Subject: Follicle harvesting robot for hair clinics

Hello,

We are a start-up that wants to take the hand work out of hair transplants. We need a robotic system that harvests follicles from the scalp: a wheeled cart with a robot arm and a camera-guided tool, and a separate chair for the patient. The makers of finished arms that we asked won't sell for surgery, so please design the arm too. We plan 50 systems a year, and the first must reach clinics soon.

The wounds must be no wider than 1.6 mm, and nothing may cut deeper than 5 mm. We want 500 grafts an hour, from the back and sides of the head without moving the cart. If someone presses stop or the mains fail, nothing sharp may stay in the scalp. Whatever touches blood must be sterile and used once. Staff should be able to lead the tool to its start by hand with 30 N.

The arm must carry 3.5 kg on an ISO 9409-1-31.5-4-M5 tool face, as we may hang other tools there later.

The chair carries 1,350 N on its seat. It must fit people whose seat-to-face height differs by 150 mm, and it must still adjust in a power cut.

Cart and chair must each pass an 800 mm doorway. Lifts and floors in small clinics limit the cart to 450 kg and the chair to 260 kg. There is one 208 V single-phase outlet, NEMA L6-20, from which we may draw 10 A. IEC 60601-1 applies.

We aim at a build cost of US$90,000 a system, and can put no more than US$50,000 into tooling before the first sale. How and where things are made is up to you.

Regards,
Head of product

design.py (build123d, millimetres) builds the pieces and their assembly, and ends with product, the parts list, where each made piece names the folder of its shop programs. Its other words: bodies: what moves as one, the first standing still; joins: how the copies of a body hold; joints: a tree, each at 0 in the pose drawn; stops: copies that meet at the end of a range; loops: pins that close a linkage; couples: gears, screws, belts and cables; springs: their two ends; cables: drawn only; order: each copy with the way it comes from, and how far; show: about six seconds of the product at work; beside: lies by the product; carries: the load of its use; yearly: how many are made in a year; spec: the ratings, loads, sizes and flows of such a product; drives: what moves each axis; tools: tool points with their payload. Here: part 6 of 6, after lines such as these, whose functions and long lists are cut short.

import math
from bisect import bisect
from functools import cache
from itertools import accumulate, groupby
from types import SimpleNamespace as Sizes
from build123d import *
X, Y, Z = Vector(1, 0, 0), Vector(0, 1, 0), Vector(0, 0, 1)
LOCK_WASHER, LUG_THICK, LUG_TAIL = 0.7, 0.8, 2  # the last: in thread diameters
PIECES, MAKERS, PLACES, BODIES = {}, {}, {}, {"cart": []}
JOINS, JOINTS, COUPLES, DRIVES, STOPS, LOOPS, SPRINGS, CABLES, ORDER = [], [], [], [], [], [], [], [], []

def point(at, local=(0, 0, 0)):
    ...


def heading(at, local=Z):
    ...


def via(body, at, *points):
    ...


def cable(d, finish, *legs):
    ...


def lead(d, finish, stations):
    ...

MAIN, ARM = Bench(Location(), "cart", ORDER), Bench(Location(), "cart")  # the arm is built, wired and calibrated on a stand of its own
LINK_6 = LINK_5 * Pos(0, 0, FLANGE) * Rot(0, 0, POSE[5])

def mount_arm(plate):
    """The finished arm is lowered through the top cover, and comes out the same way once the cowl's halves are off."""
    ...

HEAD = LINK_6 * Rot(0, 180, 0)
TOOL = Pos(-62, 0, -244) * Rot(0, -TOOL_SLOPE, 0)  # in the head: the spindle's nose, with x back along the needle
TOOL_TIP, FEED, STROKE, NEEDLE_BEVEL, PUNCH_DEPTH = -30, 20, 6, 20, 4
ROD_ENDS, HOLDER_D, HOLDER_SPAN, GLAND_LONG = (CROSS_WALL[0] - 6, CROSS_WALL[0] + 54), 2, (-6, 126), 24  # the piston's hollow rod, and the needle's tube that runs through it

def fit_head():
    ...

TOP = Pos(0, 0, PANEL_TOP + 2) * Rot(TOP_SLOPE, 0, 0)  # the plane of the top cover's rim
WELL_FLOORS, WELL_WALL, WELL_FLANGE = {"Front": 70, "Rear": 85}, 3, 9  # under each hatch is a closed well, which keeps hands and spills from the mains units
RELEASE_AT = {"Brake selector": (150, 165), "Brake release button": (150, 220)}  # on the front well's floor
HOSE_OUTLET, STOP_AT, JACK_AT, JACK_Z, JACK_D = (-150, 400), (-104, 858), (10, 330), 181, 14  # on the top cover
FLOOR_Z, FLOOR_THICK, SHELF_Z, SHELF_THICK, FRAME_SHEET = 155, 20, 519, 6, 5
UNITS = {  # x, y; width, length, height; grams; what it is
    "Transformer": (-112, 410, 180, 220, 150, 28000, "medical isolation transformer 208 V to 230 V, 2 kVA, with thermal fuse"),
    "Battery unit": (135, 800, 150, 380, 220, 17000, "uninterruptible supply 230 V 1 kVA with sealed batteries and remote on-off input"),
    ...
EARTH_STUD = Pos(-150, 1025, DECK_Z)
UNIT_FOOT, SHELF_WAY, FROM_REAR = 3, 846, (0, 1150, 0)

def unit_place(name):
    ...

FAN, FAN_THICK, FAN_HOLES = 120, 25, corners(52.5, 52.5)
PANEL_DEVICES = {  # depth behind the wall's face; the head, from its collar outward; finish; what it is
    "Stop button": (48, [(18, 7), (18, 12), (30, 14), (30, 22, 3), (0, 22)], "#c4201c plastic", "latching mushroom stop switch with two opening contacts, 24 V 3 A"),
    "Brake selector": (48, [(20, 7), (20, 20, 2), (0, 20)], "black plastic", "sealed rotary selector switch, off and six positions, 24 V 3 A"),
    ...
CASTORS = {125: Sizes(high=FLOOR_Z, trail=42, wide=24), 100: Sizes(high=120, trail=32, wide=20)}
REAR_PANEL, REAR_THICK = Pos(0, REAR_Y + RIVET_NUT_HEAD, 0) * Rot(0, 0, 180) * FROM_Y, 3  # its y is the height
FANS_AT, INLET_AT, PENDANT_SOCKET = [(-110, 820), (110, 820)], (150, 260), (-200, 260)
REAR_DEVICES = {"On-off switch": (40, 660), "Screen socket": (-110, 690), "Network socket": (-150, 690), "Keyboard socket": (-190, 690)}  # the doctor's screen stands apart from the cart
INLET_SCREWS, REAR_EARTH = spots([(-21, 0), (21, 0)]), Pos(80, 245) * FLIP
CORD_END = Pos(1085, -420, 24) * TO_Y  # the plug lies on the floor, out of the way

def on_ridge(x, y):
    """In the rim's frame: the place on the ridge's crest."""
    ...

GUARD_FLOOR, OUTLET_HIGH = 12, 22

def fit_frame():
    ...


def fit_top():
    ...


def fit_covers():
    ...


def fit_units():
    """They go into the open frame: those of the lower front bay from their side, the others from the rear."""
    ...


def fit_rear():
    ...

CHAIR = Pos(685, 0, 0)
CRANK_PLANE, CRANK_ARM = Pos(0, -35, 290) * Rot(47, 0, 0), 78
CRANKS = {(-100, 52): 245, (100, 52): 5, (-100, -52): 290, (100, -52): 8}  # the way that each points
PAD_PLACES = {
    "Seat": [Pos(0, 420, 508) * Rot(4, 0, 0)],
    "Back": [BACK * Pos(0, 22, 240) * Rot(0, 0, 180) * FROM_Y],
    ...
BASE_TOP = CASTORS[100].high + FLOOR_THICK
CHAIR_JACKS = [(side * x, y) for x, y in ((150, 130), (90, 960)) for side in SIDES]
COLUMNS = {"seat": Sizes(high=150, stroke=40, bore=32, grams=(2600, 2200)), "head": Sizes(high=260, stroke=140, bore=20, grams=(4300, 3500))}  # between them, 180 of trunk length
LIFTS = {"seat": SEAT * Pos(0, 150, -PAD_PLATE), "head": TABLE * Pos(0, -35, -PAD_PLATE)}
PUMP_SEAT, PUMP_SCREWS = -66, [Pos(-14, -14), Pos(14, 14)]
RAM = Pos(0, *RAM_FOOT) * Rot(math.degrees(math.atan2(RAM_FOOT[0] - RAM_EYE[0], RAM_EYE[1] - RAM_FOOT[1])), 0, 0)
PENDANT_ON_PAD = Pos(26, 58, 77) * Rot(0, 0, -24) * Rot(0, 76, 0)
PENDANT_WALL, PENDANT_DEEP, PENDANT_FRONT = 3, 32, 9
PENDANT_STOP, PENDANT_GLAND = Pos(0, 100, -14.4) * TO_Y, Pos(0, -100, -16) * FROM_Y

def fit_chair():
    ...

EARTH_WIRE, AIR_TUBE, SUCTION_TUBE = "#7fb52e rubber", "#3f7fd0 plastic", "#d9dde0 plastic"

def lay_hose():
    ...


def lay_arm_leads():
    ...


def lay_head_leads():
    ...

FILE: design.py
def lay_cart_cables():
    top = lambda name, dx=0, dy=0: tuple(point(unit_place(name), (dx, dy, UNITS[name][4])))
    rear = lambda x, z, depth: tuple(point(REAR_PANEL, (x, z, -depth)))

    def link(d, finish, start, end, lane, slot_x=None):
        """Up from a unit, across at the lane's height, and down to the other; slot_x: where it passes the shelf."""
        low, high = 440 + 9 * lane, 870 + 9 * lane
        ways = [(*start[:2], low), (slot_x, SHELF_WAY, low), (slot_x, SHELF_WAY, high - 100), (*end[:2], high - 100)] if slot_x is not None else [(*spot[:2], high if start[2] > SHELF_Z else low) for spot in (start, end)]
        cable(d, finish, via("cart", Location(), start, *ways, end))

    black, grey = "black rubber", "grey rubber"
    x, y, z = rear(*INLET_AT, 55)
    cable(9, black, via("cart", Location(), (x, y, z), (x + 10, y - 4, z), (x + 70, y - 4, z + 20), (x + 70, y - 40, 485), (-56, SHELF_WAY, 485), (-56, SHELF_WAY, 720), (2, 885, 720), top("Relay panel", -88, -45)))
    link(9, black, top("Transformer", 50), top("Relay panel", -66, -45), 3, -43)
    link(9, black, top("Transformer", 50, 30), top("Relay panel", -44, -45), 6, -30)
    link(9, black, top("Transformer", 0, -50), top("Battery unit", 0, -150), 1)
    link(9, black, top("Battery unit", -30, -40), top("Relay panel", -22, -45), 2, -17)
    link(7, black, top("Vacuum pump"), top("Relay panel", 0, -45), 0, -5)
    link(7, black, top("Compressor", 0, -60), top("Relay panel", 22, -45), 5, 6)
    link(3, grey, top("Air set", 0, 10), top("Relay panel", 44, -45), 4, 16)
    link(3, grey, top("Air set", 0, 85), top("Relay panel", 44, -25), 1, 47)
    link(5, grey, top("Vacuum set", 0, -45), top("Relay panel", 66, -25), 2, 72)
    link(4, grey, top("Battery unit", -30, 0), top("Relay panel", 66, -45), 1, 26)
    link(9, black, top("Relay panel", -50, 30), top("Arm controller", 60, 200), 0)
    link(5, grey, top("Relay panel", -50, 0), top("Arm controller", 90, 200), 5)
    link(7, black, top("Relay panel", 70, 30), top("Computer", 20, 160), 1)
    link(6, grey, top("Relay panel", 50, 0), top("Computer", -20, 160), 3)
    link(7, black, top("Relay panel", -80, 30), top("Power supply", 30), 2)
    link(6, grey, top("Power supply", 30, -40), top("Relay panel", -80, 0), 4)
    link(5, grey, top("Computer", 0, -100), top("Arm controller", 0, -100), 4)
    link(6, AIR_TUBE, top("Compressor", 0, 80), top("Air set", 0, -71), 0)
    selector, button = (TOP * Pos(*at, WELL_FLOORS["Front"] - PANEL_DEVICES[name][0]) for name, at in RELEASE_AT.items())
    cable(4, grey, via("cart", button, (5, 0, 0), (5, 0, -110)), via("cart", Location(), (84, 280, 750), (84, 840, 750), (170, 930, 750), top("Relay panel", 80, 0)))
    cable(3, grey, via("cart", button, (-5, 0, 0), (-5, 0, -40)), via("cart", selector, (-5, 0, -40), (-5, 0, 0)))
    cable(5, grey, via("cart", selector, (4, 0, 0), (4, 0, -110)), via("cart", Location(), (15, 340, 780), top("Arm controller", 100, -230)))
    for name, (x_panel, high) in REAR_DEVICES.items():
        start = [rear(x_panel, high, PANEL_DEVICES[name][0] - REAR_THICK + more) for more in (0, 24)]
        back = UNITS["Computer"][1] + UNITS["Computer"][3] / 2
        end = [(20, 980, high + 10), top("Relay panel", -70, 50)] if name == "On-off switch" else [(-x_panel, back + 80, high + 40), (-x_panel, back, high + 40)]
        cable(5, grey, via("cart", Location(), *start, *end))
    lug = (6 * LUG_TAIL + 4, 0, LOCK_WASHER + LUG_THICK)
    cable(3, EARTH_WIRE, via("cart", Location(), (x + 16, y + 8, z - 6), (x + 36, y + 8, z - 6), (x + 60, y + 20, z - 40)), via("cart", EARTH_STUD, (50, 0, 4), lug))
    cable(3, EARTH_WIRE, via("cart", Location(), (x + 16, y + 8, z + 6), (x + 30, y + 8, z + 6)), via("cart", REAR_PANEL * REAR_EARTH, (40, 0, 16), lug))
    vacuum_set = lambda *spots: via("cart", unit_place("Vacuum set"), *spots)
    cable(6, SUCTION_TUBE, via("cart", Location(), top("Vacuum pump", 0, 80), (135, 480, 425), (0, 540, 425)), vacuum_set((0, -130, 110), (0, -70, 110)))
    cable(6, SUCTION_TUBE, vacuum_set((0, 64, 130), (0, 64, 300)), via("cart", Location(), (38, SHELF_WAY, 502), (38, SHELF_WAY, 800), (38, 470, 880)), via("cart", TOP, (20, 400, -40), (20, 400, 30), (*JACK_AT, 90), (*JACK_AT, JACK_Z - 40)))
    cable(4, grey, via("cart", TOP * on_ridge(*STOP_AT), (0, 0, GUARD_FLOOR - 48), (0, 0, -240)), via("cart", Location(), (110, 930, 760), top("Relay panel", 20, 0)))
    cable(5, grey, via("cart", Location(), rear(*PENDANT_SOCKET, 13), rear(*PENDANT_SOCKET, 50), (200, 1002, 508), (-66, 880, 508), (-68, SHELF_WAY, 508), (-68, SHELF_WAY, 680), (60, 960, 680), top("Relay panel", -20, 30)))
    for k, ((fan_x, fan_z), (core, dx)) in enumerate((fan, pole) for fan in FANS_AT for pole in ((black, -3), ("#c4201c rubber", 3))):
        cable(2, core, via("cart", Location(), top("Power supply", -30 + 10 * k, 40), (-170 + 10 * k, 970, 720 + 5 * k), rear(fan_x + dx, 720 + 5 * k, 12), rear(fan_x + dx, fan_z - FAN / 2, 12)))
    x, y, z = rear(*INLET_AT, -3)
    cable(9, black, via("cart", Location(), (x, y + 67, z), (x, y + 120, z), (x, y + 170, 5), (x + 600, y + 330, 5), (1000, 1340, 5), (1045, 850, 5), (1072, 372, 5), (1046, -117, 5), (1075, -300, 5)), via("cart", CORD_END, (0, 0, 50), (0, 0, 0)))  # cord
    x, y, z = rear(*PENDANT_SOCKET, -3)
    grip = CHAIR * PAD_PLACES["Arm"][0] * PENDANT_ON_PAD
    cable(4, grey, via("pendant", grip, (5, 52, -14), (5, 20, -14), (0, -40, -16), (0, -40, PENDANT_FRONT)))
    lead(5, black, [("pendant", point(grip * PENDANT_STOP, (0, 0, -48)), heading(grip, -Y)), ("pendant", point(grip, (-11, -78, -16)), heading(grip, -Y)), ("pendant", point(grip, (0, -96, -16)), heading(grip, -Y)),
                    ("pendant", point(grip, (0, -124, -16)), heading(grip, -Y)), ("cart", (335, -40, 752), (-1, -0.5, 0.1)), ("cart", (286, -20, 800), (-0.2, 0.2, 1)), ("cart", (292, -14, 872), Z), ("cart", (322, -14, 893), (1, 0, -0.3)),
                    ("cart", (348, 5, 820), -Z), ("cart", (322, 200, 300), (0, 0.2, -1)), ("cart", (325, 420, 4), Y), ("cart", (325, 1080, 4), Y), ("cart", (x + 40, y + 150, 120), (-0.4, -0.2, 1)), ("cart", (x, y + 47, z), -Y)])


def lay_oil_lines():
    """Each runs from a pump's plunger to a ram's piston."""
    low, pumps = BASE_TOP + 6, [CRANK_PLANE * Pos(*hub, PUMP_SEAT) for hub in CRANKS]
    into = lambda name: via("cradle", CHAIR * LIFTS[name], (0, 0, -COLUMNS[name].high - 24)) + via(name + " rest", CHAIR * LIFTS[name], (0, 0, 10 - COLUMNS[name].high))

    def start(k, *more):
        return via(f"crank {k + 1}", CHAIR * pumps[k], (0, 0, -29.9)) + via("cart", CHAIR * pumps[k], (0, 0, -66)) + via("cart", CHAIR, *more)

    cable(4, "black plastic", start(0, (-80, 200, low), (-70, 706, low), (-32, 706, 190), (-32, 706, 272)), via("cradle", CHAIR, (-44, 690, 300), (-44, 640, 352), (-14, 600, 342)), into("seat"))
    cable(4, "black plastic", start(1, (80, 200, low + 5), (0, 280, low + 5), (0, 560, low + 5)), via("ram barrel", CHAIR * RAM, (0, -40, 49), (0, 0, 49)), via("ram rod", CHAIR * RAM, (0, 0, 61)))
    cable(4, "black plastic", start(2, (-100, 200, low), (-80, 730, low), (32, 730, low), (32, 706, 190), (32, 706, 272)), via("cradle", CHAIR, (10, 780, 258), (10, 1060, 230)), into("head"))
    for k, (x, y) in enumerate(CHAIR_JACKS, 1):
        far = [(100, 200, low + 5), (100, y - 60, low + 5)] if y > 500 else [(100, y - 40, low + 5)]
        cable(4, "black plastic", start(3, *far, (x, y, low + 8)), via(f"floor lock {k}", CHAIR, (x, y, CASTORS[100].high - 20)))


# ================================================================ The whole product

arm_plate = fit_frame()
fit_units()
fit_top()
mount_arm(arm_plate)
fit_covers()
fit_rear()
fit_head()
fit_chair()
lay_hose(), lay_arm_leads(), lay_head_leads(), lay_cart_cables(), lay_oil_lines()

FOLLICLES = [((-80, -2, -28, 12, -10, -71), 2.2), ((-108, -20, 6, -24, -52, 28), 1.6)]


def copies(piece):
    shape = MAKERS[piece]()
    return [at * shape for at in PLACES[piece]]


if __name__ == "__main__":
    assembly = Compound(children=[
        PLACES["Floor plate"][0] * MAKERS["Floor plate"](),  # Floor plate-1
        PLACES["Pedestal"][0] * MAKERS["Pedestal"](),  # Pedestal-1
        PLACES["Ballast"][0] * MAKERS["Ballast"](),  # Ballast-1
        *copies("Screw M12x40, thread lock"),  # Screw M12x40, thread lock
        PLACES["Shelf"][0] * MAKERS["Shelf"](),  # Shelf-1
        *copies("Front post"),  # Front post
        *copies("Middle post"),  # Middle post
        *copies("Rear post"),  # Rear post
        PLACES["Top frame"][0] * MAKERS["Top frame"](),  # Top frame-1
        PLACES["Arm plate"][0] * MAKERS["Arm plate"](),  # Arm plate-1
        *copies("Foot boss"),  # Foot boss
        PLACES["Shelf grommet"][0] * MAKERS["Shelf grommet"](),  # Shelf grommet-1
        *copies("Castor stem 125"),  # Castor stem 125
        *copies("Castor fork 125"),  # Castor fork 125
        *copies("Castor wheels 125"),  # Castor wheels 125
        *copies("Castor tyre 125"),  # Castor tyre 125
        *copies("Levelling foot"),  # Levelling foot
        *copies("Foot nut"),  # Foot nut
        PLACES["Vacuum pump"][0] * MAKERS["Vacuum pump"](),  # Vacuum pump-1
        *copies("Screw M6x16, thread lock"),  # Screw M6x16, thread lock
        PLACES["Transformer"][0] * MAKERS["Transformer"](),  # Transformer-1
        PLACES["Computer"][0] * MAKERS["Computer"](),  # Computer-1
        *copies("Screw M6x10, thread lock"),  # Screw M6x10, thread lock
        PLACES["Arm controller"][0] * MAKERS["Arm controller"](),  # Arm controller-1
        PLACES["Compressor"][0] * MAKERS["Compressor"](),  # Compressor-1
        PLACES["Vacuum set"][0] * MAKERS["Vacuum set"](),  # Vacuum set-1
        PLACES["Battery unit"][0] * MAKERS["Battery unit"](),  # Battery unit-1
        PLACES["Air set"][0] * MAKERS["Air set"](),  # Air set-1
        PLACES["Relay panel"][0] * MAKERS["Relay panel"](),  # Relay panel-1
        PLACES["Power supply"][0] * MAKERS["Power supply"](),  # Power supply-1
        *copies("Earth lock washer M6"),  # Earth lock washer M6
        *copies("Earth lug M6"),  # Earth lug M6
        PLACES["Screw M6x12"][0] * MAKERS["Screw M6x12"](),  # Screw M6x12-1
        PLACES["Top cover"][0] * MAKERS["Top cover"](),  # Top cover-1
        *copies("Front cover foot"),  # Front cover foot
        *copies("Rear cover foot"),  # Rear cover foot
        PLACES["Brow"][0] * MAKERS["Brow"](),  # Brow-1
        PLACES["Hose outlet"][0] * MAKERS["Hose outlet"](),  # Hose outlet-1
        *copies("Hose cuff"),  # Hose cuff
        PLACES["Front well"][0] * MAKERS["Front well"](),  # Front well-1
        PLACES["Brake selector"][0] * MAKERS["Brake selector"](),  # Brake selector-1
        *copies("Panel nut"),  # Panel nut
        PLACES["Brake release button"][0] * MAKERS["Brake release button"](),  # Brake release button-1
        PLACES["Rear well"][0] * MAKERS["Rear well"](),  # Rear well-1
        PLACES["Suction port"][0] * MAKERS["Suction port"](),  # Suction port-1
        PLACES["Stop guard"][0] * MAKERS["Stop guard"](),  # Stop guard-1
        *copies("Stop button"),  # Stop button
        *copies("Tapping screw 4.8x19"),  # Tapping screw 4.8x19
        *copies("Dowel 8x24"),  # Dowel 8x24
        PLACES["Base"][0] * MAKERS["Base"](),  # Base-1
        *copies("Arm socket"),  # Arm socket
        *copies("Reducer housing 32"),  # Reducer housing 32
        *copies("Reducer output 32"),  # Reducer output 32
        *copies("Wave generator 32"),  # Wave generator 32
        *copies("Rotor shaft 32"),  # Rotor shaft 32
        *copies("Screw M4x45, thread lock"),  # Screw M4x45, thread lock
        *copies("Motor rotor 32"),  # Motor rotor 32
        *copies("Motor housing 32"),  # Motor housing 32
        *copies("Motor stator 32"),  # Motor stator 32
        *copies("Screw M4x12, thread lock"),  # Screw M4x12, thread lock
        *copies("Bearing 6806 inner ring"),  # Bearing 6806 inner ring
        *copies("Bearing 6806 outer ring"),  # Bearing 6806 outer ring
        *copies("Brake body 32"),  # Brake body 32
        *copies("Brake disc 32"),  # Brake disc 32
        *copies("Encoder reader 32"),  # Encoder reader 32
        *copies("Encoder ring 32"),  # Encoder ring 32
        *copies("Screw M3x30, thread lock"),  # Screw M3x30, thread lock
        *copies("Drive connector"),  # Drive connector
        *copies("Encoder guide 32"),  # Encoder guide 32
        *copies("Cable tie 32"),  # Cable tie 32
        *copies("Diamond pin"),  # Diamond pin
        *copies("Screw M5x20, thread lock"),  # Screw M5x20, thread lock
        *copies("Dowel 4x24"),  # Dowel 4x24
        *copies("Output ring 32"),  # Output ring 32
        *copies("Cable sleeve 32"),  # Cable sleeve 32
        *copies("Output guide 32"),  # Output guide 32
        *copies("Shaft seal 32"),  # Shaft seal 32
        PLACES["Shoulder"][0] * MAKERS["Shoulder"](),  # Shoulder-1
        *copies("Screw M5x25, thread lock"),  # Screw M5x25, thread lock
        *copies("Earth lock washer M4"),  # Earth lock washer M4
        *copies("Earth lug M4"),  # Earth lug M4
        *copies("Screw M4x8"),  # Screw M4x8
        PLACES["Upper arm"][0] * MAKERS["Upper arm"](),  # Upper arm-1
        PLACES["Reducer housing 25"][0] * MAKERS["Reducer housing 25"](),  # Reducer housing 25-1
        PLACES["Reducer output 25"][0] * MAKERS["Reducer output 25"](),  # Reducer output 25-1
        PLACES["Wave generator 25"][0] * MAKERS["Wave generator 25"](),  # Wave generator 25-1
        PLACES["Rotor shaft 25"][0] * MAKERS["Rotor shaft 25"](),  # Rotor shaft 25-1
        *copies("Screw M3x25, thread lock"),  # Screw M3x25, thread lock
        PLACES["Motor rotor 25"][0] * MAKERS["Motor rotor 25"](),  # Motor rotor 25-1
        PLACES["Motor housing 25"][0] * MAKERS["Motor housing 25"](),  # Motor housing 25-1
        PLACES["Motor stator 25"][0] * MAKERS["Motor stator 25"](),  # Motor stator 25-1
        *copies("Screw M3x12, thread lock"),  # Screw M3x12, thread lock
        *copies("Bearing 6805 inner ring"),  # Bearing 6805 inner ring
        *copies("Bearing 6805 outer ring"),  # Bearing 6805 outer ring
        PLACES["Brake body 25"][0] * MAKERS["Brake body 25"](),  # Brake body 25-1
        PLACES["Brake disc 25"][0] * MAKERS["Brake disc 25"](),  # Brake disc 25-1
        PLACES["Encoder reader 25"][0] * MAKERS["Encoder reader 25"](),  # Encoder reader 25-1
        PLACES["Encoder ring 25"][0] * MAKERS["Encoder ring 25"](),  # Encoder ring 25-1
        PLACES["Encoder guide 25"][0] * MAKERS["Encoder guide 25"](),  # Encoder guide 25-1
        *copies("Cable tie 25"),  # Cable tie 25
        *copies("Screw M4x16, thread lock"),  # Screw M4x16, thread lock
        PLACES["Output ring 25"][0] * MAKERS["Output ring 25"](),  # Output ring 25-1
        PLACES["Cable sleeve 25"][0] * MAKERS["Cable sleeve 25"](),  # Cable sleeve 25-1
        PLACES["Output guide 25"][0] * MAKERS["Output guide 25"](),  # Output guide 25-1
        PLACES["Shaft seal 25"][0] * MAKERS["Shaft seal 25"](),  # Shaft seal 25-1
        PLACES["Elbow"][0] * MAKERS["Elbow"](),  # Elbow-1
        *copies("Screw M4x25, thread lock"),  # Screw M4x25, thread lock
        PLACES["Reducer housing 20"][0] * MAKERS["Reducer housing 20"](),  # Reducer housing 20-1
        PLACES["Reducer output 20"][0] * MAKERS["Reducer output 20"](),  # Reducer output 20-1
        PLACES["Wave generator 20"][0] * MAKERS["Wave generator 20"](),  # Wave generator 20-1
        PLACES["Rotor shaft 20"][0] * MAKERS["Rotor shaft 20"](),  # Rotor shaft 20-1
        PLACES["Motor rotor 20"][0] * MAKERS["Motor rotor 20"](),  # Motor rotor 20-1
        PLACES["Motor housing 20"][0] * MAKERS["Motor housing 20"](),  # Motor housing 20-1
        PLACES["Motor stator 20"][0] * MAKERS["Motor stator 20"](),  # Motor stator 20-1
        *copies("Bearing 6804 inner ring"),  # Bearing 6804 inner ring
        *copies("Bearing 6804 outer ring"),  # Bearing 6804 outer ring
        PLACES["Brake body 20"][0] * MAKERS["Brake body 20"](),  # Brake body 20-1
        PLACES["Brake disc 20"][0] * MAKERS["Brake disc 20"](),  # Brake disc 20-1
        PLACES["Encoder reader 20"][0] * MAKERS["Encoder reader 20"](),  # Encoder reader 20-1
        PLACES["Encoder ring 20"][0] * MAKERS["Encoder ring 20"](),  # Encoder ring 20-1
        PLACES["Encoder guide 20"][0] * MAKERS["Encoder guide 20"](),  # Encoder guide 20-1
        *copies("Cable tie 20"),  # Cable tie 20
        PLACES["Output ring 20"][0] * MAKERS["Output ring 20"](),  # Output ring 20-1
        PLACES["Cable sleeve 20"][0] * MAKERS["Cable sleeve 20"](),  # Cable sleeve 20-1
        PLACES["Output guide 20"][0] * MAKERS["Output guide 20"](),  # Output guide 20-1
        PLACES["Shaft seal 20"][0] * MAKERS["Shaft seal 20"](),  # Shaft seal 20-1
        PLACES["Forearm"][0] * MAKERS["Forearm"](),  # Forearm-1
        PLACES["Wrist fork"][0] * MAKERS["Wrist fork"](),  # Wrist fork-1
        PLACES["Axis 5 motor"][0] * MAKERS["Axis 5 motor"](),  # Axis 5 motor-1
        PLACES["Axis 5 motor shaft"][0] * MAKERS["Axis 5 motor shaft"](),  # Axis 5 motor shaft-1
        *copies("Bevel pinion"),  # Bevel pinion
        *copies("Screw M3x16, thread lock"),  # Screw M3x16, thread lock
        *copies("Button screw M4x6"),  # Button screw M4x6
        PLACES["Axis 6 motor"][0] * MAKERS["Axis 6 motor"](),  # Axis 6 motor-1
        PLACES["Axis 6 motor shaft"][0] * MAKERS["Axis 6 motor shaft"](),  # Axis 6 motor shaft-1
        *copies("Dowel 4x16"),  # Dowel 4x16
        PLACES["Wrist hub"][0] * MAKERS["Wrist hub"](),  # Wrist hub-1
        PLACES["Cross shaft bush"][0] * MAKERS["Cross shaft bush"](),  # Cross shaft bush-1
        PLACES["Trunnion spacer"][0] * MAKERS["Trunnion spacer"](),  # Trunnion spacer-1
        PLACES["Cross shaft"][0] * MAKERS["Cross shaft"](),  # Cross shaft-1
        PLACES["Cross mitre gear"][0] * MAKERS["Cross mitre gear"](),  # Cross mitre gear-1
        PLACES["Axis 5 mesh spring"][0] * MAKERS["Axis 5 mesh spring"](),  # Axis 5 mesh spring-1
        *copies("Bearing retainer"),  # Bearing retainer
        *copies("Button screw M3x8, thread lock"),  # Button screw M3x8, thread lock
        *copies("Wheel shim"),  # Wheel shim
        PLACES["Axis 5 bevel wheel"][0] * MAKERS["Axis 5 bevel wheel"](),  # Axis 5 bevel wheel-1
        *copies("Screw M5x30, thread lock"),  # Screw M5x30, thread lock
        *copies("Wrist cover"),  # Wrist cover
        *copies("Sunk screw M3x8, thread lock"),  # Sunk screw M3x8, thread lock
        PLACES["Axis 6 mesh spring"][0] * MAKERS["Axis 6 mesh spring"](),  # Axis 6 mesh spring-1
        PLACES["Axis 6 bevel wheel"][0] * MAKERS["Axis 6 bevel wheel"](),  # Axis 6 bevel wheel-1
        PLACES["Sunk screw M5x12, thread lock"][0] * MAKERS["Sunk screw M5x12, thread lock"](),  # Sunk screw M5x12, thread lock-1
        PLACES["Tool flange"][0] * MAKERS["Tool flange"](),  # Tool flange-1
        *copies("Bearing 6903 inner ring"),  # Bearing 6903 inner ring
        *copies("Bearing 6903 outer ring"),  # Bearing 6903 outer ring
        PLACES["Bearing spacer"][0] * MAKERS["Bearing spacer"](),  # Bearing spacer-1
        PLACES["Flange housing"][0] * MAKERS["Flange housing"](),  # Flange housing-1
        PLACES["Flange mitre gear"][0] * MAKERS["Flange mitre gear"](),  # Flange mitre gear-1
        PLACES["Dowel 3x18"][0] * MAKERS["Dowel 3x18"](),  # Dowel 3x18-1
        PLACES["Nose shim"][0] * MAKERS["Nose shim"](),  # Nose shim-1
        PLACES["Shoulder cover"][0] * MAKERS["Shoulder cover"](),  # Shoulder cover-1
        *copies("Screw M4x10, thread lock"),  # Screw M4x10, thread lock
        PLACES["Upper arm cover"][0] * MAKERS["Upper arm cover"](),  # Upper arm cover-1
        PLACES["Elbow cover"][0] * MAKERS["Elbow cover"](),  # Elbow cover-1
        PLACES["Hose bracket"][0] * MAKERS["Hose bracket"](),  # Hose bracket-1
        *copies("Screw M5x16, thread lock"),  # Screw M5x16, thread lock
        PLACES["Hose ring"][0] * MAKERS["Hose ring"](),  # Hose ring-1
        *copies("Screw M12x35, thread lock"),  # Screw M12x35, thread lock
        *copies("Arm plug"),  # Arm plug
        PLACES["Front cowl"][0] * MAKERS["Front cowl"](),  # Front cowl-1
        *copies("Screw M5x10, thread lock"),  # Screw M5x10, thread lock
        PLACES["Rear cowl"][0] * MAKERS["Rear cowl"](),  # Rear cowl-1
        PLACES["Front hatch"][0] * MAKERS["Front hatch"](),  # Front hatch-1
        PLACES["Rear hatch"][0] * MAKERS["Rear hatch"](),  # Rear hatch-1
        PLACES["Front panel"][0] * MAKERS["Front panel"](),  # Front panel-1
        PLACES["Front skirt"][0] * MAKERS["Front skirt"](),  # Front skirt-1
        *copies("Standoff 24"),  # Standoff 24
        *copies("Screw M6x12, thread lock"),  # Screw M6x12, thread lock
        PLACES["Handle"][0] * MAKERS["Handle"](),  # Handle-1
        *copies("Screw M8x16, thread lock"),  # Screw M8x16, thread lock
        PLACES["Left panel"][0] * MAKERS["Left panel"](),  # Left panel-1
        *copies("Side skirt"),  # Side skirt
        *copies("Stud grommet"),  # Stud grommet
        *copies("Ball stud 22"),  # Ball stud 22
        *copies("Ball stud 18"),  # Ball stud 18
        *copies("Standoff 20"),  # Standoff 20
        PLACES["Left rail"][0] * MAKERS["Left rail"](),  # Left rail-1
        *copies("Button screw M5x12, nylon patch"),  # Button screw M5x12, nylon patch
        PLACES["Right panel"][0] * MAKERS["Right panel"](),  # Right panel-1
        PLACES["Right rail"][0] * MAKERS["Right rail"](),  # Right rail-1
        PLACES["Rear panel"][0] * MAKERS["Rear panel"](),  # Rear panel-1
        *copies("Fan"),  # Fan
        PLACES["Button screw M6x12"][0] * MAKERS["Button screw M6x12"](),  # Button screw M6x12-1
        PLACES["Earth nut"][0] * MAKERS["Earth nut"](),  # Earth nut-1
        PLACES["Mains inlet"][0] * MAKERS["Mains inlet"](),  # Mains inlet-1
        *copies("Screw M3x8, thread lock"),  # Screw M3x8, thread lock
        PLACES["Pendant socket"][0] * MAKERS["Pendant socket"](),  # Pendant socket-1
        PLACES["Socket nut"][0] * MAKERS["Socket nut"](),  # Socket nut-1
        PLACES["On-off switch"][0] * MAKERS["On-off switch"](),  # On-off switch-1
        PLACES["Screen socket"][0] * MAKERS["Screen socket"](),  # Screen socket-1
        PLACES["Network socket"][0] * MAKERS["Network socket"](),  # Network socket-1
        PLACES["Keyboard socket"][0] * MAKERS["Keyboard socket"](),  # Keyboard socket-1
        PLACES["Push bar"][0] * MAKERS["Push bar"](),  # Push bar-1
        *copies("Rivet nut"),  # Rivet nut
        PLACES["Cord connector"][0] * MAKERS["Cord connector"](),  # Cord connector-1
        PLACES["Pendant plug"][0] * MAKERS["Pendant plug"](),  # Pendant plug-1
        PLACES["Mains plug"][0] * MAKERS["Mains plug"](),  # Mains plug-1
        PLACES["Slide bed"][0] * MAKERS["Slide bed"](),  # Slide bed-1
        *copies("Dowel 3x10"),  # Dowel 3x10
        PLACES["Rail"][0] * MAKERS["Rail"](),  # Rail-1
        PLACES["Carriage block"][0] * MAKERS["Carriage block"](),  # Carriage block-1
        *copies("Screw M3x10, thread lock"),  # Screw M3x10, thread lock
        PLACES["Home switch"][0] * MAKERS["Home switch"](),  # Home switch-1
        PLACES["Home switch nut"][0] * MAKERS["Home switch nut"](),  # Home switch nut-1
        PLACES["Spindle carrier"][0] * MAKERS["Spindle carrier"](),  # Spindle carrier-1
        PLACES["Feed nut"][0] * MAKERS["Feed nut"](),  # Feed nut-1
        PLACES["Feed motor"][0] * MAKERS["Feed motor"](),  # Feed motor-1
        PLACES["Feed screw"][0] * MAKERS["Feed screw"](),  # Feed screw-1
        *copies("Screw M2.5x10, thread lock"),  # Screw M2.5x10, thread lock
        PLACES["Feed spring"][0] * MAKERS["Feed spring"](),  # Feed spring-1
        PLACES["Spring rod"][0] * MAKERS["Spring rod"](),  # Spring rod-1
        PLACES["Spindle"][0] * MAKERS["Spindle"](),  # Spindle-1
        *copies("Bearing 688 inner ring"),  # Bearing 688 inner ring
        *copies("Bearing 688 outer ring"),  # Bearing 688 outer ring
        PLACES["Spindle spacer"][0] * MAKERS["Spindle spacer"](),  # Spindle spacer-1
        PLACES["Spindle gear"][0] * MAKERS["Spindle gear"](),  # Spindle gear-1
        *copies("Set screw M2x3, thread lock"),  # Set screw M2x3, thread lock
        PLACES["Spin pinion"][0] * MAKERS["Spin pinion"](),  # Spin pinion-1
        PLACES["Spin motor"][0] * MAKERS["Spin motor"](),  # Spin motor-1
        PLACES["Spin motor shaft"][0] * MAKERS["Spin motor shaft"](),  # Spin motor shaft-1
        PLACES["Needle cylinder"][0] * MAKERS["Needle cylinder"](),  # Needle cylinder-1
        PLACES["Needle piston"][0] * MAKERS["Needle piston"](),  # Needle piston-1
        *copies("Set screw M3x6, thread lock"),  # Set screw M3x6, thread lock
        PLACES["Needle valve"][0] * MAKERS["Needle valve"](),  # Needle valve-1
        PLACES["Near side plate"][0] * MAKERS["Near side plate"](),  # Near side plate-1
        PLACES["Trap clip"][0] * MAKERS["Trap clip"](),  # Trap clip-1
        *copies("Tapping screw 2.9x9.5"),  # Tapping screw 2.9x9.5
        PLACES["Near lamp holder"][0] * MAKERS["Near lamp holder"](),  # Near lamp holder-1
        *copies("Lamp board"),  # Lamp board
        *copies("Tapping screw 2.2x6.5"),  # Tapping screw 2.2x6.5
        *copies("Board spacer"),  # Board spacer
        PLACES["Head board"][0] * MAKERS["Head board"](),  # Head board-1
        PLACES["Force sensor"][0] * MAKERS["Force sensor"](),  # Force sensor-1
        *copies("Dowel 3x8"),  # Dowel 3x8
        PLACES["Top block"][0] * MAKERS["Top block"](),  # Top block-1
        *copies("Screw M4x20, thread lock"),  # Screw M4x20, thread lock
        PLACES["Collar"][0] * MAKERS["Collar"](),  # Collar-1
        *copies("Lens block"),  # Lens block
        *copies("Close camera"),  # Close camera
        *copies("Wide camera"),  # Wide camera
        PLACES["Near shell"][0] * MAKERS["Near shell"](),  # Near shell-1
        PLACES["Near trim"][0] * MAKERS["Near trim"](),  # Near trim-1
        *copies("Door magnet"),  # Door magnet
        *copies("Tapping screw 3.5x13"),  # Tapping screw 3.5x13
        PLACES["Knob"][0] * MAKERS["Knob"](),  # Knob-1
        *copies("Tapping screw 4.2x16"),  # Tapping screw 4.2x16
        PLACES["Far side plate"][0] * MAKERS["Far side plate"](),  # Far side plate-1
        PLACES["Far lamp holder"][0] * MAKERS["Far lamp holder"](),  # Far lamp holder-1
        PLACES["Far shell"][0] * MAKERS["Far shell"](),  # Far shell-1
        PLACES["Far trim"][0] * MAKERS["Far trim"](),  # Far trim-1
        *copies("Screw M4x8, thread lock"),  # Screw M4x8, thread lock
        PLACES["Head door"][0] * MAKERS["Head door"](),  # Head door-1
        PLACES["Needle holder"][0] * MAKERS["Needle holder"](),  # Needle holder-1
        PLACES["Needle"][0] * MAKERS["Needle"](),  # Needle-1
        PLACES["Needle stop"][0] * MAKERS["Needle stop"](),  # Needle stop-1
        PLACES["Septum cup"][0] * MAKERS["Septum cup"](),  # Septum cup-1
        PLACES["Septum"][0] * MAKERS["Septum"](),  # Septum-1
        PLACES["Needle gland"][0] * MAKERS["Needle gland"](),  # Needle gland-1
        PLACES["Punch hub"][0] * MAKERS["Punch hub"](),  # Punch hub-1
        PLACES["Punch"][0] * MAKERS["Punch"](),  # Punch-1
        PLACES["Hub seal"][0] * MAKERS["Hub seal"](),  # Hub seal-1
        PLACES["Set screw M2x3"][0] * MAKERS["Set screw M2x3"](),  # Set screw M2x3-1
        PLACES["Graft trap"][0] * MAKERS["Graft trap"](),  # Graft trap-1
        PLACES["Side hatch"][0] * MAKERS["Side hatch"](),  # Side hatch-1
        *copies("Dowel 3x24"),  # Dowel 3x24
        PLACES["Dowel 5x12"][0] * MAKERS["Dowel 5x12"](),  # Dowel 5x12-1
        PLACES["Tool adapter"][0] * MAKERS["Tool adapter"](),  # Tool adapter-1
        *copies("Screw M5x18, thread lock"),  # Screw M5x18, thread lock
        *copies("Set screw M5x8, thread lock"),  # Set screw M5x8, thread lock
        *copies("Set screw M5x6, thread lock"),  # Set screw M5x6, thread lock
        PLACES["Chair base"][0] * MAKERS["Chair base"](),  # Chair base-1
        *copies("Ram lug"),  # Ram lug
        *copies("Pump leg"),  # Pump leg
        *copies("Track plate"),  # Track plate
        PLACES["Pump plate"][0] * MAKERS["Pump plate"](),  # Pump plate-1
        *copies("Pump case"),  # Pump case
        *copies("Pump shaft"),  # Pump shaft
        *copies("Keel"),  # Keel
        *copies("Roller stud"),  # Roller stud
        *copies("Roller"),  # Roller
        *copies("Roller washer"),  # Roller washer
        *copies("Roller nut"),  # Roller nut
        *copies("Eccentric roller stud"),  # Eccentric roller stud
        *copies("Eccentric roller"),  # Eccentric roller
        *copies("Thrust screw"),  # Thrust screw
        *copies("Thrust nut"),  # Thrust nut
        PLACES["Ram barrel"][0] * MAKERS["Ram barrel"](),  # Ram barrel-1
        PLACES["Ram rod"][0] * MAKERS["Ram rod"](),  # Ram rod-1
        PLACES["Dowel 12x40"][0] * MAKERS["Dowel 12x40"](),  # Dowel 12x40-1
        PLACES["Dowel 12x70"][0] * MAKERS["Dowel 12x70"](),  # Dowel 12x70-1
        *copies("Floor lock"),  # Floor lock
        *copies("Floor lock foot"),  # Floor lock foot
        PLACES["Chair cover"][0] * MAKERS["Chair cover"](),  # Chair cover-1
        *copies("Screw M6x30, thread lock"),  # Screw M6x30, thread lock
        *copies("Castor stem 100"),  # Castor stem 100
        *copies("Castor fork 100"),  # Castor fork 100
        *copies("Castor wheels 100"),  # Castor wheels 100
        *copies("Castor tyre 100"),  # Castor tyre 100
        PLACES["Lift case"][0] * MAKERS["Lift case"](),  # Lift case-1
        PLACES["Lift ram"][0] * MAKERS["Lift ram"](),  # Lift ram-1
        PLACES["Back bar"][0] * MAKERS["Back bar"](),  # Back bar-1
        *copies("Back rib"),  # Back rib
        PLACES["Rib stay"][0] * MAKERS["Rib stay"](),  # Rib stay-1
        *copies("Seat beam"),  # Seat beam
        *copies("Back block"),  # Back block
        PLACES["Seat plate"][0] * MAKERS["Seat plate"](),  # Seat plate-1
        PLACES["Back plate"][0] * MAKERS["Back plate"](),  # Back plate-1
        *copies("Hinge block"),  # Hinge block
        *copies("Lock ring"),  # Lock ring
        *copies("Sunk screw M8x20, thread lock"),  # Sunk screw M8x20, thread lock
        PLACES["Seat board"][0] * MAKERS["Seat board"](),  # Seat board-1
        PLACES["Seat foam"][0] * MAKERS["Seat foam"](),  # Seat foam-1
        PLACES["Seat upholstery"][0] * MAKERS["Seat upholstery"](),  # Seat upholstery-1
        *copies("Tapping screw 4.8x16"),  # Tapping screw 4.8x16
        PLACES["Back board"][0] * MAKERS["Back board"](),  # Back board-1
        PLACES["Back foam"][0] * MAKERS["Back foam"](),  # Back foam-1
        PLACES["Back upholstery"][0] * MAKERS["Back upholstery"](),  # Back upholstery-1
        PLACES["Top plate"][0] * MAKERS["Top plate"](),  # Top plate-1
        *copies("Top link"),  # Top link
        PLACES["Top board"][0] * MAKERS["Top board"](),  # Top board-1
        PLACES["Top foam"][0] * MAKERS["Top foam"](),  # Top foam-1
        PLACES["Top upholstery"][0] * MAKERS["Top upholstery"](),  # Top upholstery-1
        PLACES["Hinge rod"][0] * MAKERS["Hinge rod"](),  # Hinge rod-1
        PLACES["Screw M6x20, thread lock"][0] * MAKERS["Screw M6x20, thread lock"](),  # Screw M6x20, thread lock-1
        PLACES["Star knob"][0] * MAKERS["Star knob"](),  # Star knob-1
        *copies("Bar collar"),  # Bar collar
        *copies("Set screw M6x8, thread lock"),  # Set screw M6x8, thread lock
        *copies("Arm post"),  # Arm post
        *copies("Armrest plate"),  # Armrest plate
        *copies("Sunk screw M6x20, thread lock"),  # Sunk screw M6x20, thread lock
        *copies("Arm board"),  # Arm board
        *copies("Arm foam"),  # Arm foam
        *copies("Arm upholstery"),  # Arm upholstery
        *copies("Arm spring"),  # Arm spring
        *copies("Button screw M10x40, thread lock"),  # Button screw M10x40, thread lock
        PLACES["Head lift case"][0] * MAKERS["Head lift case"](),  # Head lift case-1
        PLACES["Head lift ram"][0] * MAKERS["Head lift ram"](),  # Head lift ram-1
        PLACES["Table plate"][0] * MAKERS["Table plate"](),  # Table plate-1
        PLACES["Table rail"][0] * MAKERS["Table rail"](),  # Table rail-1
        PLACES["Table board"][0] * MAKERS["Table board"](),  # Table board-1
        PLACES["Table foam"][0] * MAKERS["Table foam"](),  # Table foam-1
        PLACES["Table upholstery"][0] * MAKERS["Table upholstery"](),  # Table upholstery-1
        PLACES["Left head block"][0] * MAKERS["Left head block"](),  # Left head block-1
        PLACES["Right head block"][0] * MAKERS["Right head block"](),  # Right head block-1
        PLACES["Chest plate"][0] * MAKERS["Chest plate"](),  # Chest plate-1
        PLACES["Chest board"][0] * MAKERS["Chest board"](),  # Chest board-1
        PLACES["Chest foam"][0] * MAKERS["Chest foam"](),  # Chest foam-1
        PLACES["Chest upholstery"][0] * MAKERS["Chest upholstery"](),  # Chest upholstery-1
        PLACES["Face plate"][0] * MAKERS["Face plate"](),  # Face plate-1
        PLACES["Face cradle"][0] * MAKERS["Face cradle"](),  # Face cradle-1
        *copies("Strap post"),  # Strap post
        PLACES["Strap ring"][0] * MAKERS["Strap ring"](),  # Strap ring-1
        *copies("Button screw M4x12, thread lock"),  # Button screw M4x12, thread lock
        *copies("Keel spacer"),  # Keel spacer
        *copies("Cradle plate"),  # Cradle plate
        *copies("Inner strip"),  # Inner strip
        *copies("Outer strip"),  # Outer strip
        *copies("Keel sleeve"),  # Keel sleeve
        *copies("Screw M10x85, thread lock"),  # Screw M10x85, thread lock
        *copies("Button screw M8x20, thread lock"),  # Button screw M8x20, thread lock
        *copies("Crank"),  # Crank
        *copies("Crank bezel"),  # Crank bezel
        PLACES["Pendant case"][0] * MAKERS["Pendant case"](),  # Pendant case-1
        PLACES["Pendant gland"][0] * MAKERS["Pendant gland"](),  # Pendant gland-1
        PLACES["Gland nut"][0] * MAKERS["Gland nut"](),  # Gland nut-1
        PLACES["Pendant front"][0] * MAKERS["Pendant front"](),  # Pendant front-1
        *copies("Tapping screw 2.9x13"),  # Tapping screw 2.9x13
        PLACES["Keypad"][0] * MAKERS["Keypad"](),  # Keypad-1
    ])

product = {
    "name": "Hair follicle harvesting robot", "yearly": 50,
    "pieces": PIECES, "bodies": BODIES, "joins": JOINS, "joints": JOINTS, "stops": STOPS, "loops": LOOPS, "couples": COUPLES, "drives": DRIVES, "springs": SPRINGS, "cables": CABLES, "order": ORDER,
    "beside": ["Chair cover-1"],
    "tools": [{"on": "Tool flange-1", "at": point(LINK_6), "payload_kg": 3.5}],
    "carries": [{"on": ["Seat upholstery-1"], "newtons": 1350}],
    # Each follicle: the slide brings the punch to the skin, the needle scores it, and the spinning punch follows as the needle returns
    "show": [step for k, (pose, seconds) in enumerate(FOLLICLES, 1) for step in (
        {"move": {f"axis {axis}": turn for axis, turn in enumerate(pose, 1)}, "seconds": seconds}, {"move": {"punch feed": FEED - PUNCH_DEPTH}, "seconds": 0.3},
        {"move": {"needle feed": STROKE}, "seconds": 0.1}, {"move": {"punch feed": FEED, "needle feed": 0, "punch spin": 1440 * k}, "seconds": 0.4}, {"move": {"punch feed": 0}, "seconds": 0.4})],
    "spec": {"grams": 396000 + 227000, "volts": 208, "watts": 2080,  # cart and chair
             "flows": [{"of": "air", "bar": 1, "in": point(HEAD * TOOL, (TOOL_TIP + 6, 0, 0)), "out": point(HEAD * TOOL, (ROD_ENDS[1] + GLAND_LONG - 1, 0, 0)), "bore": 0.7}]},  # suction through the needle
}
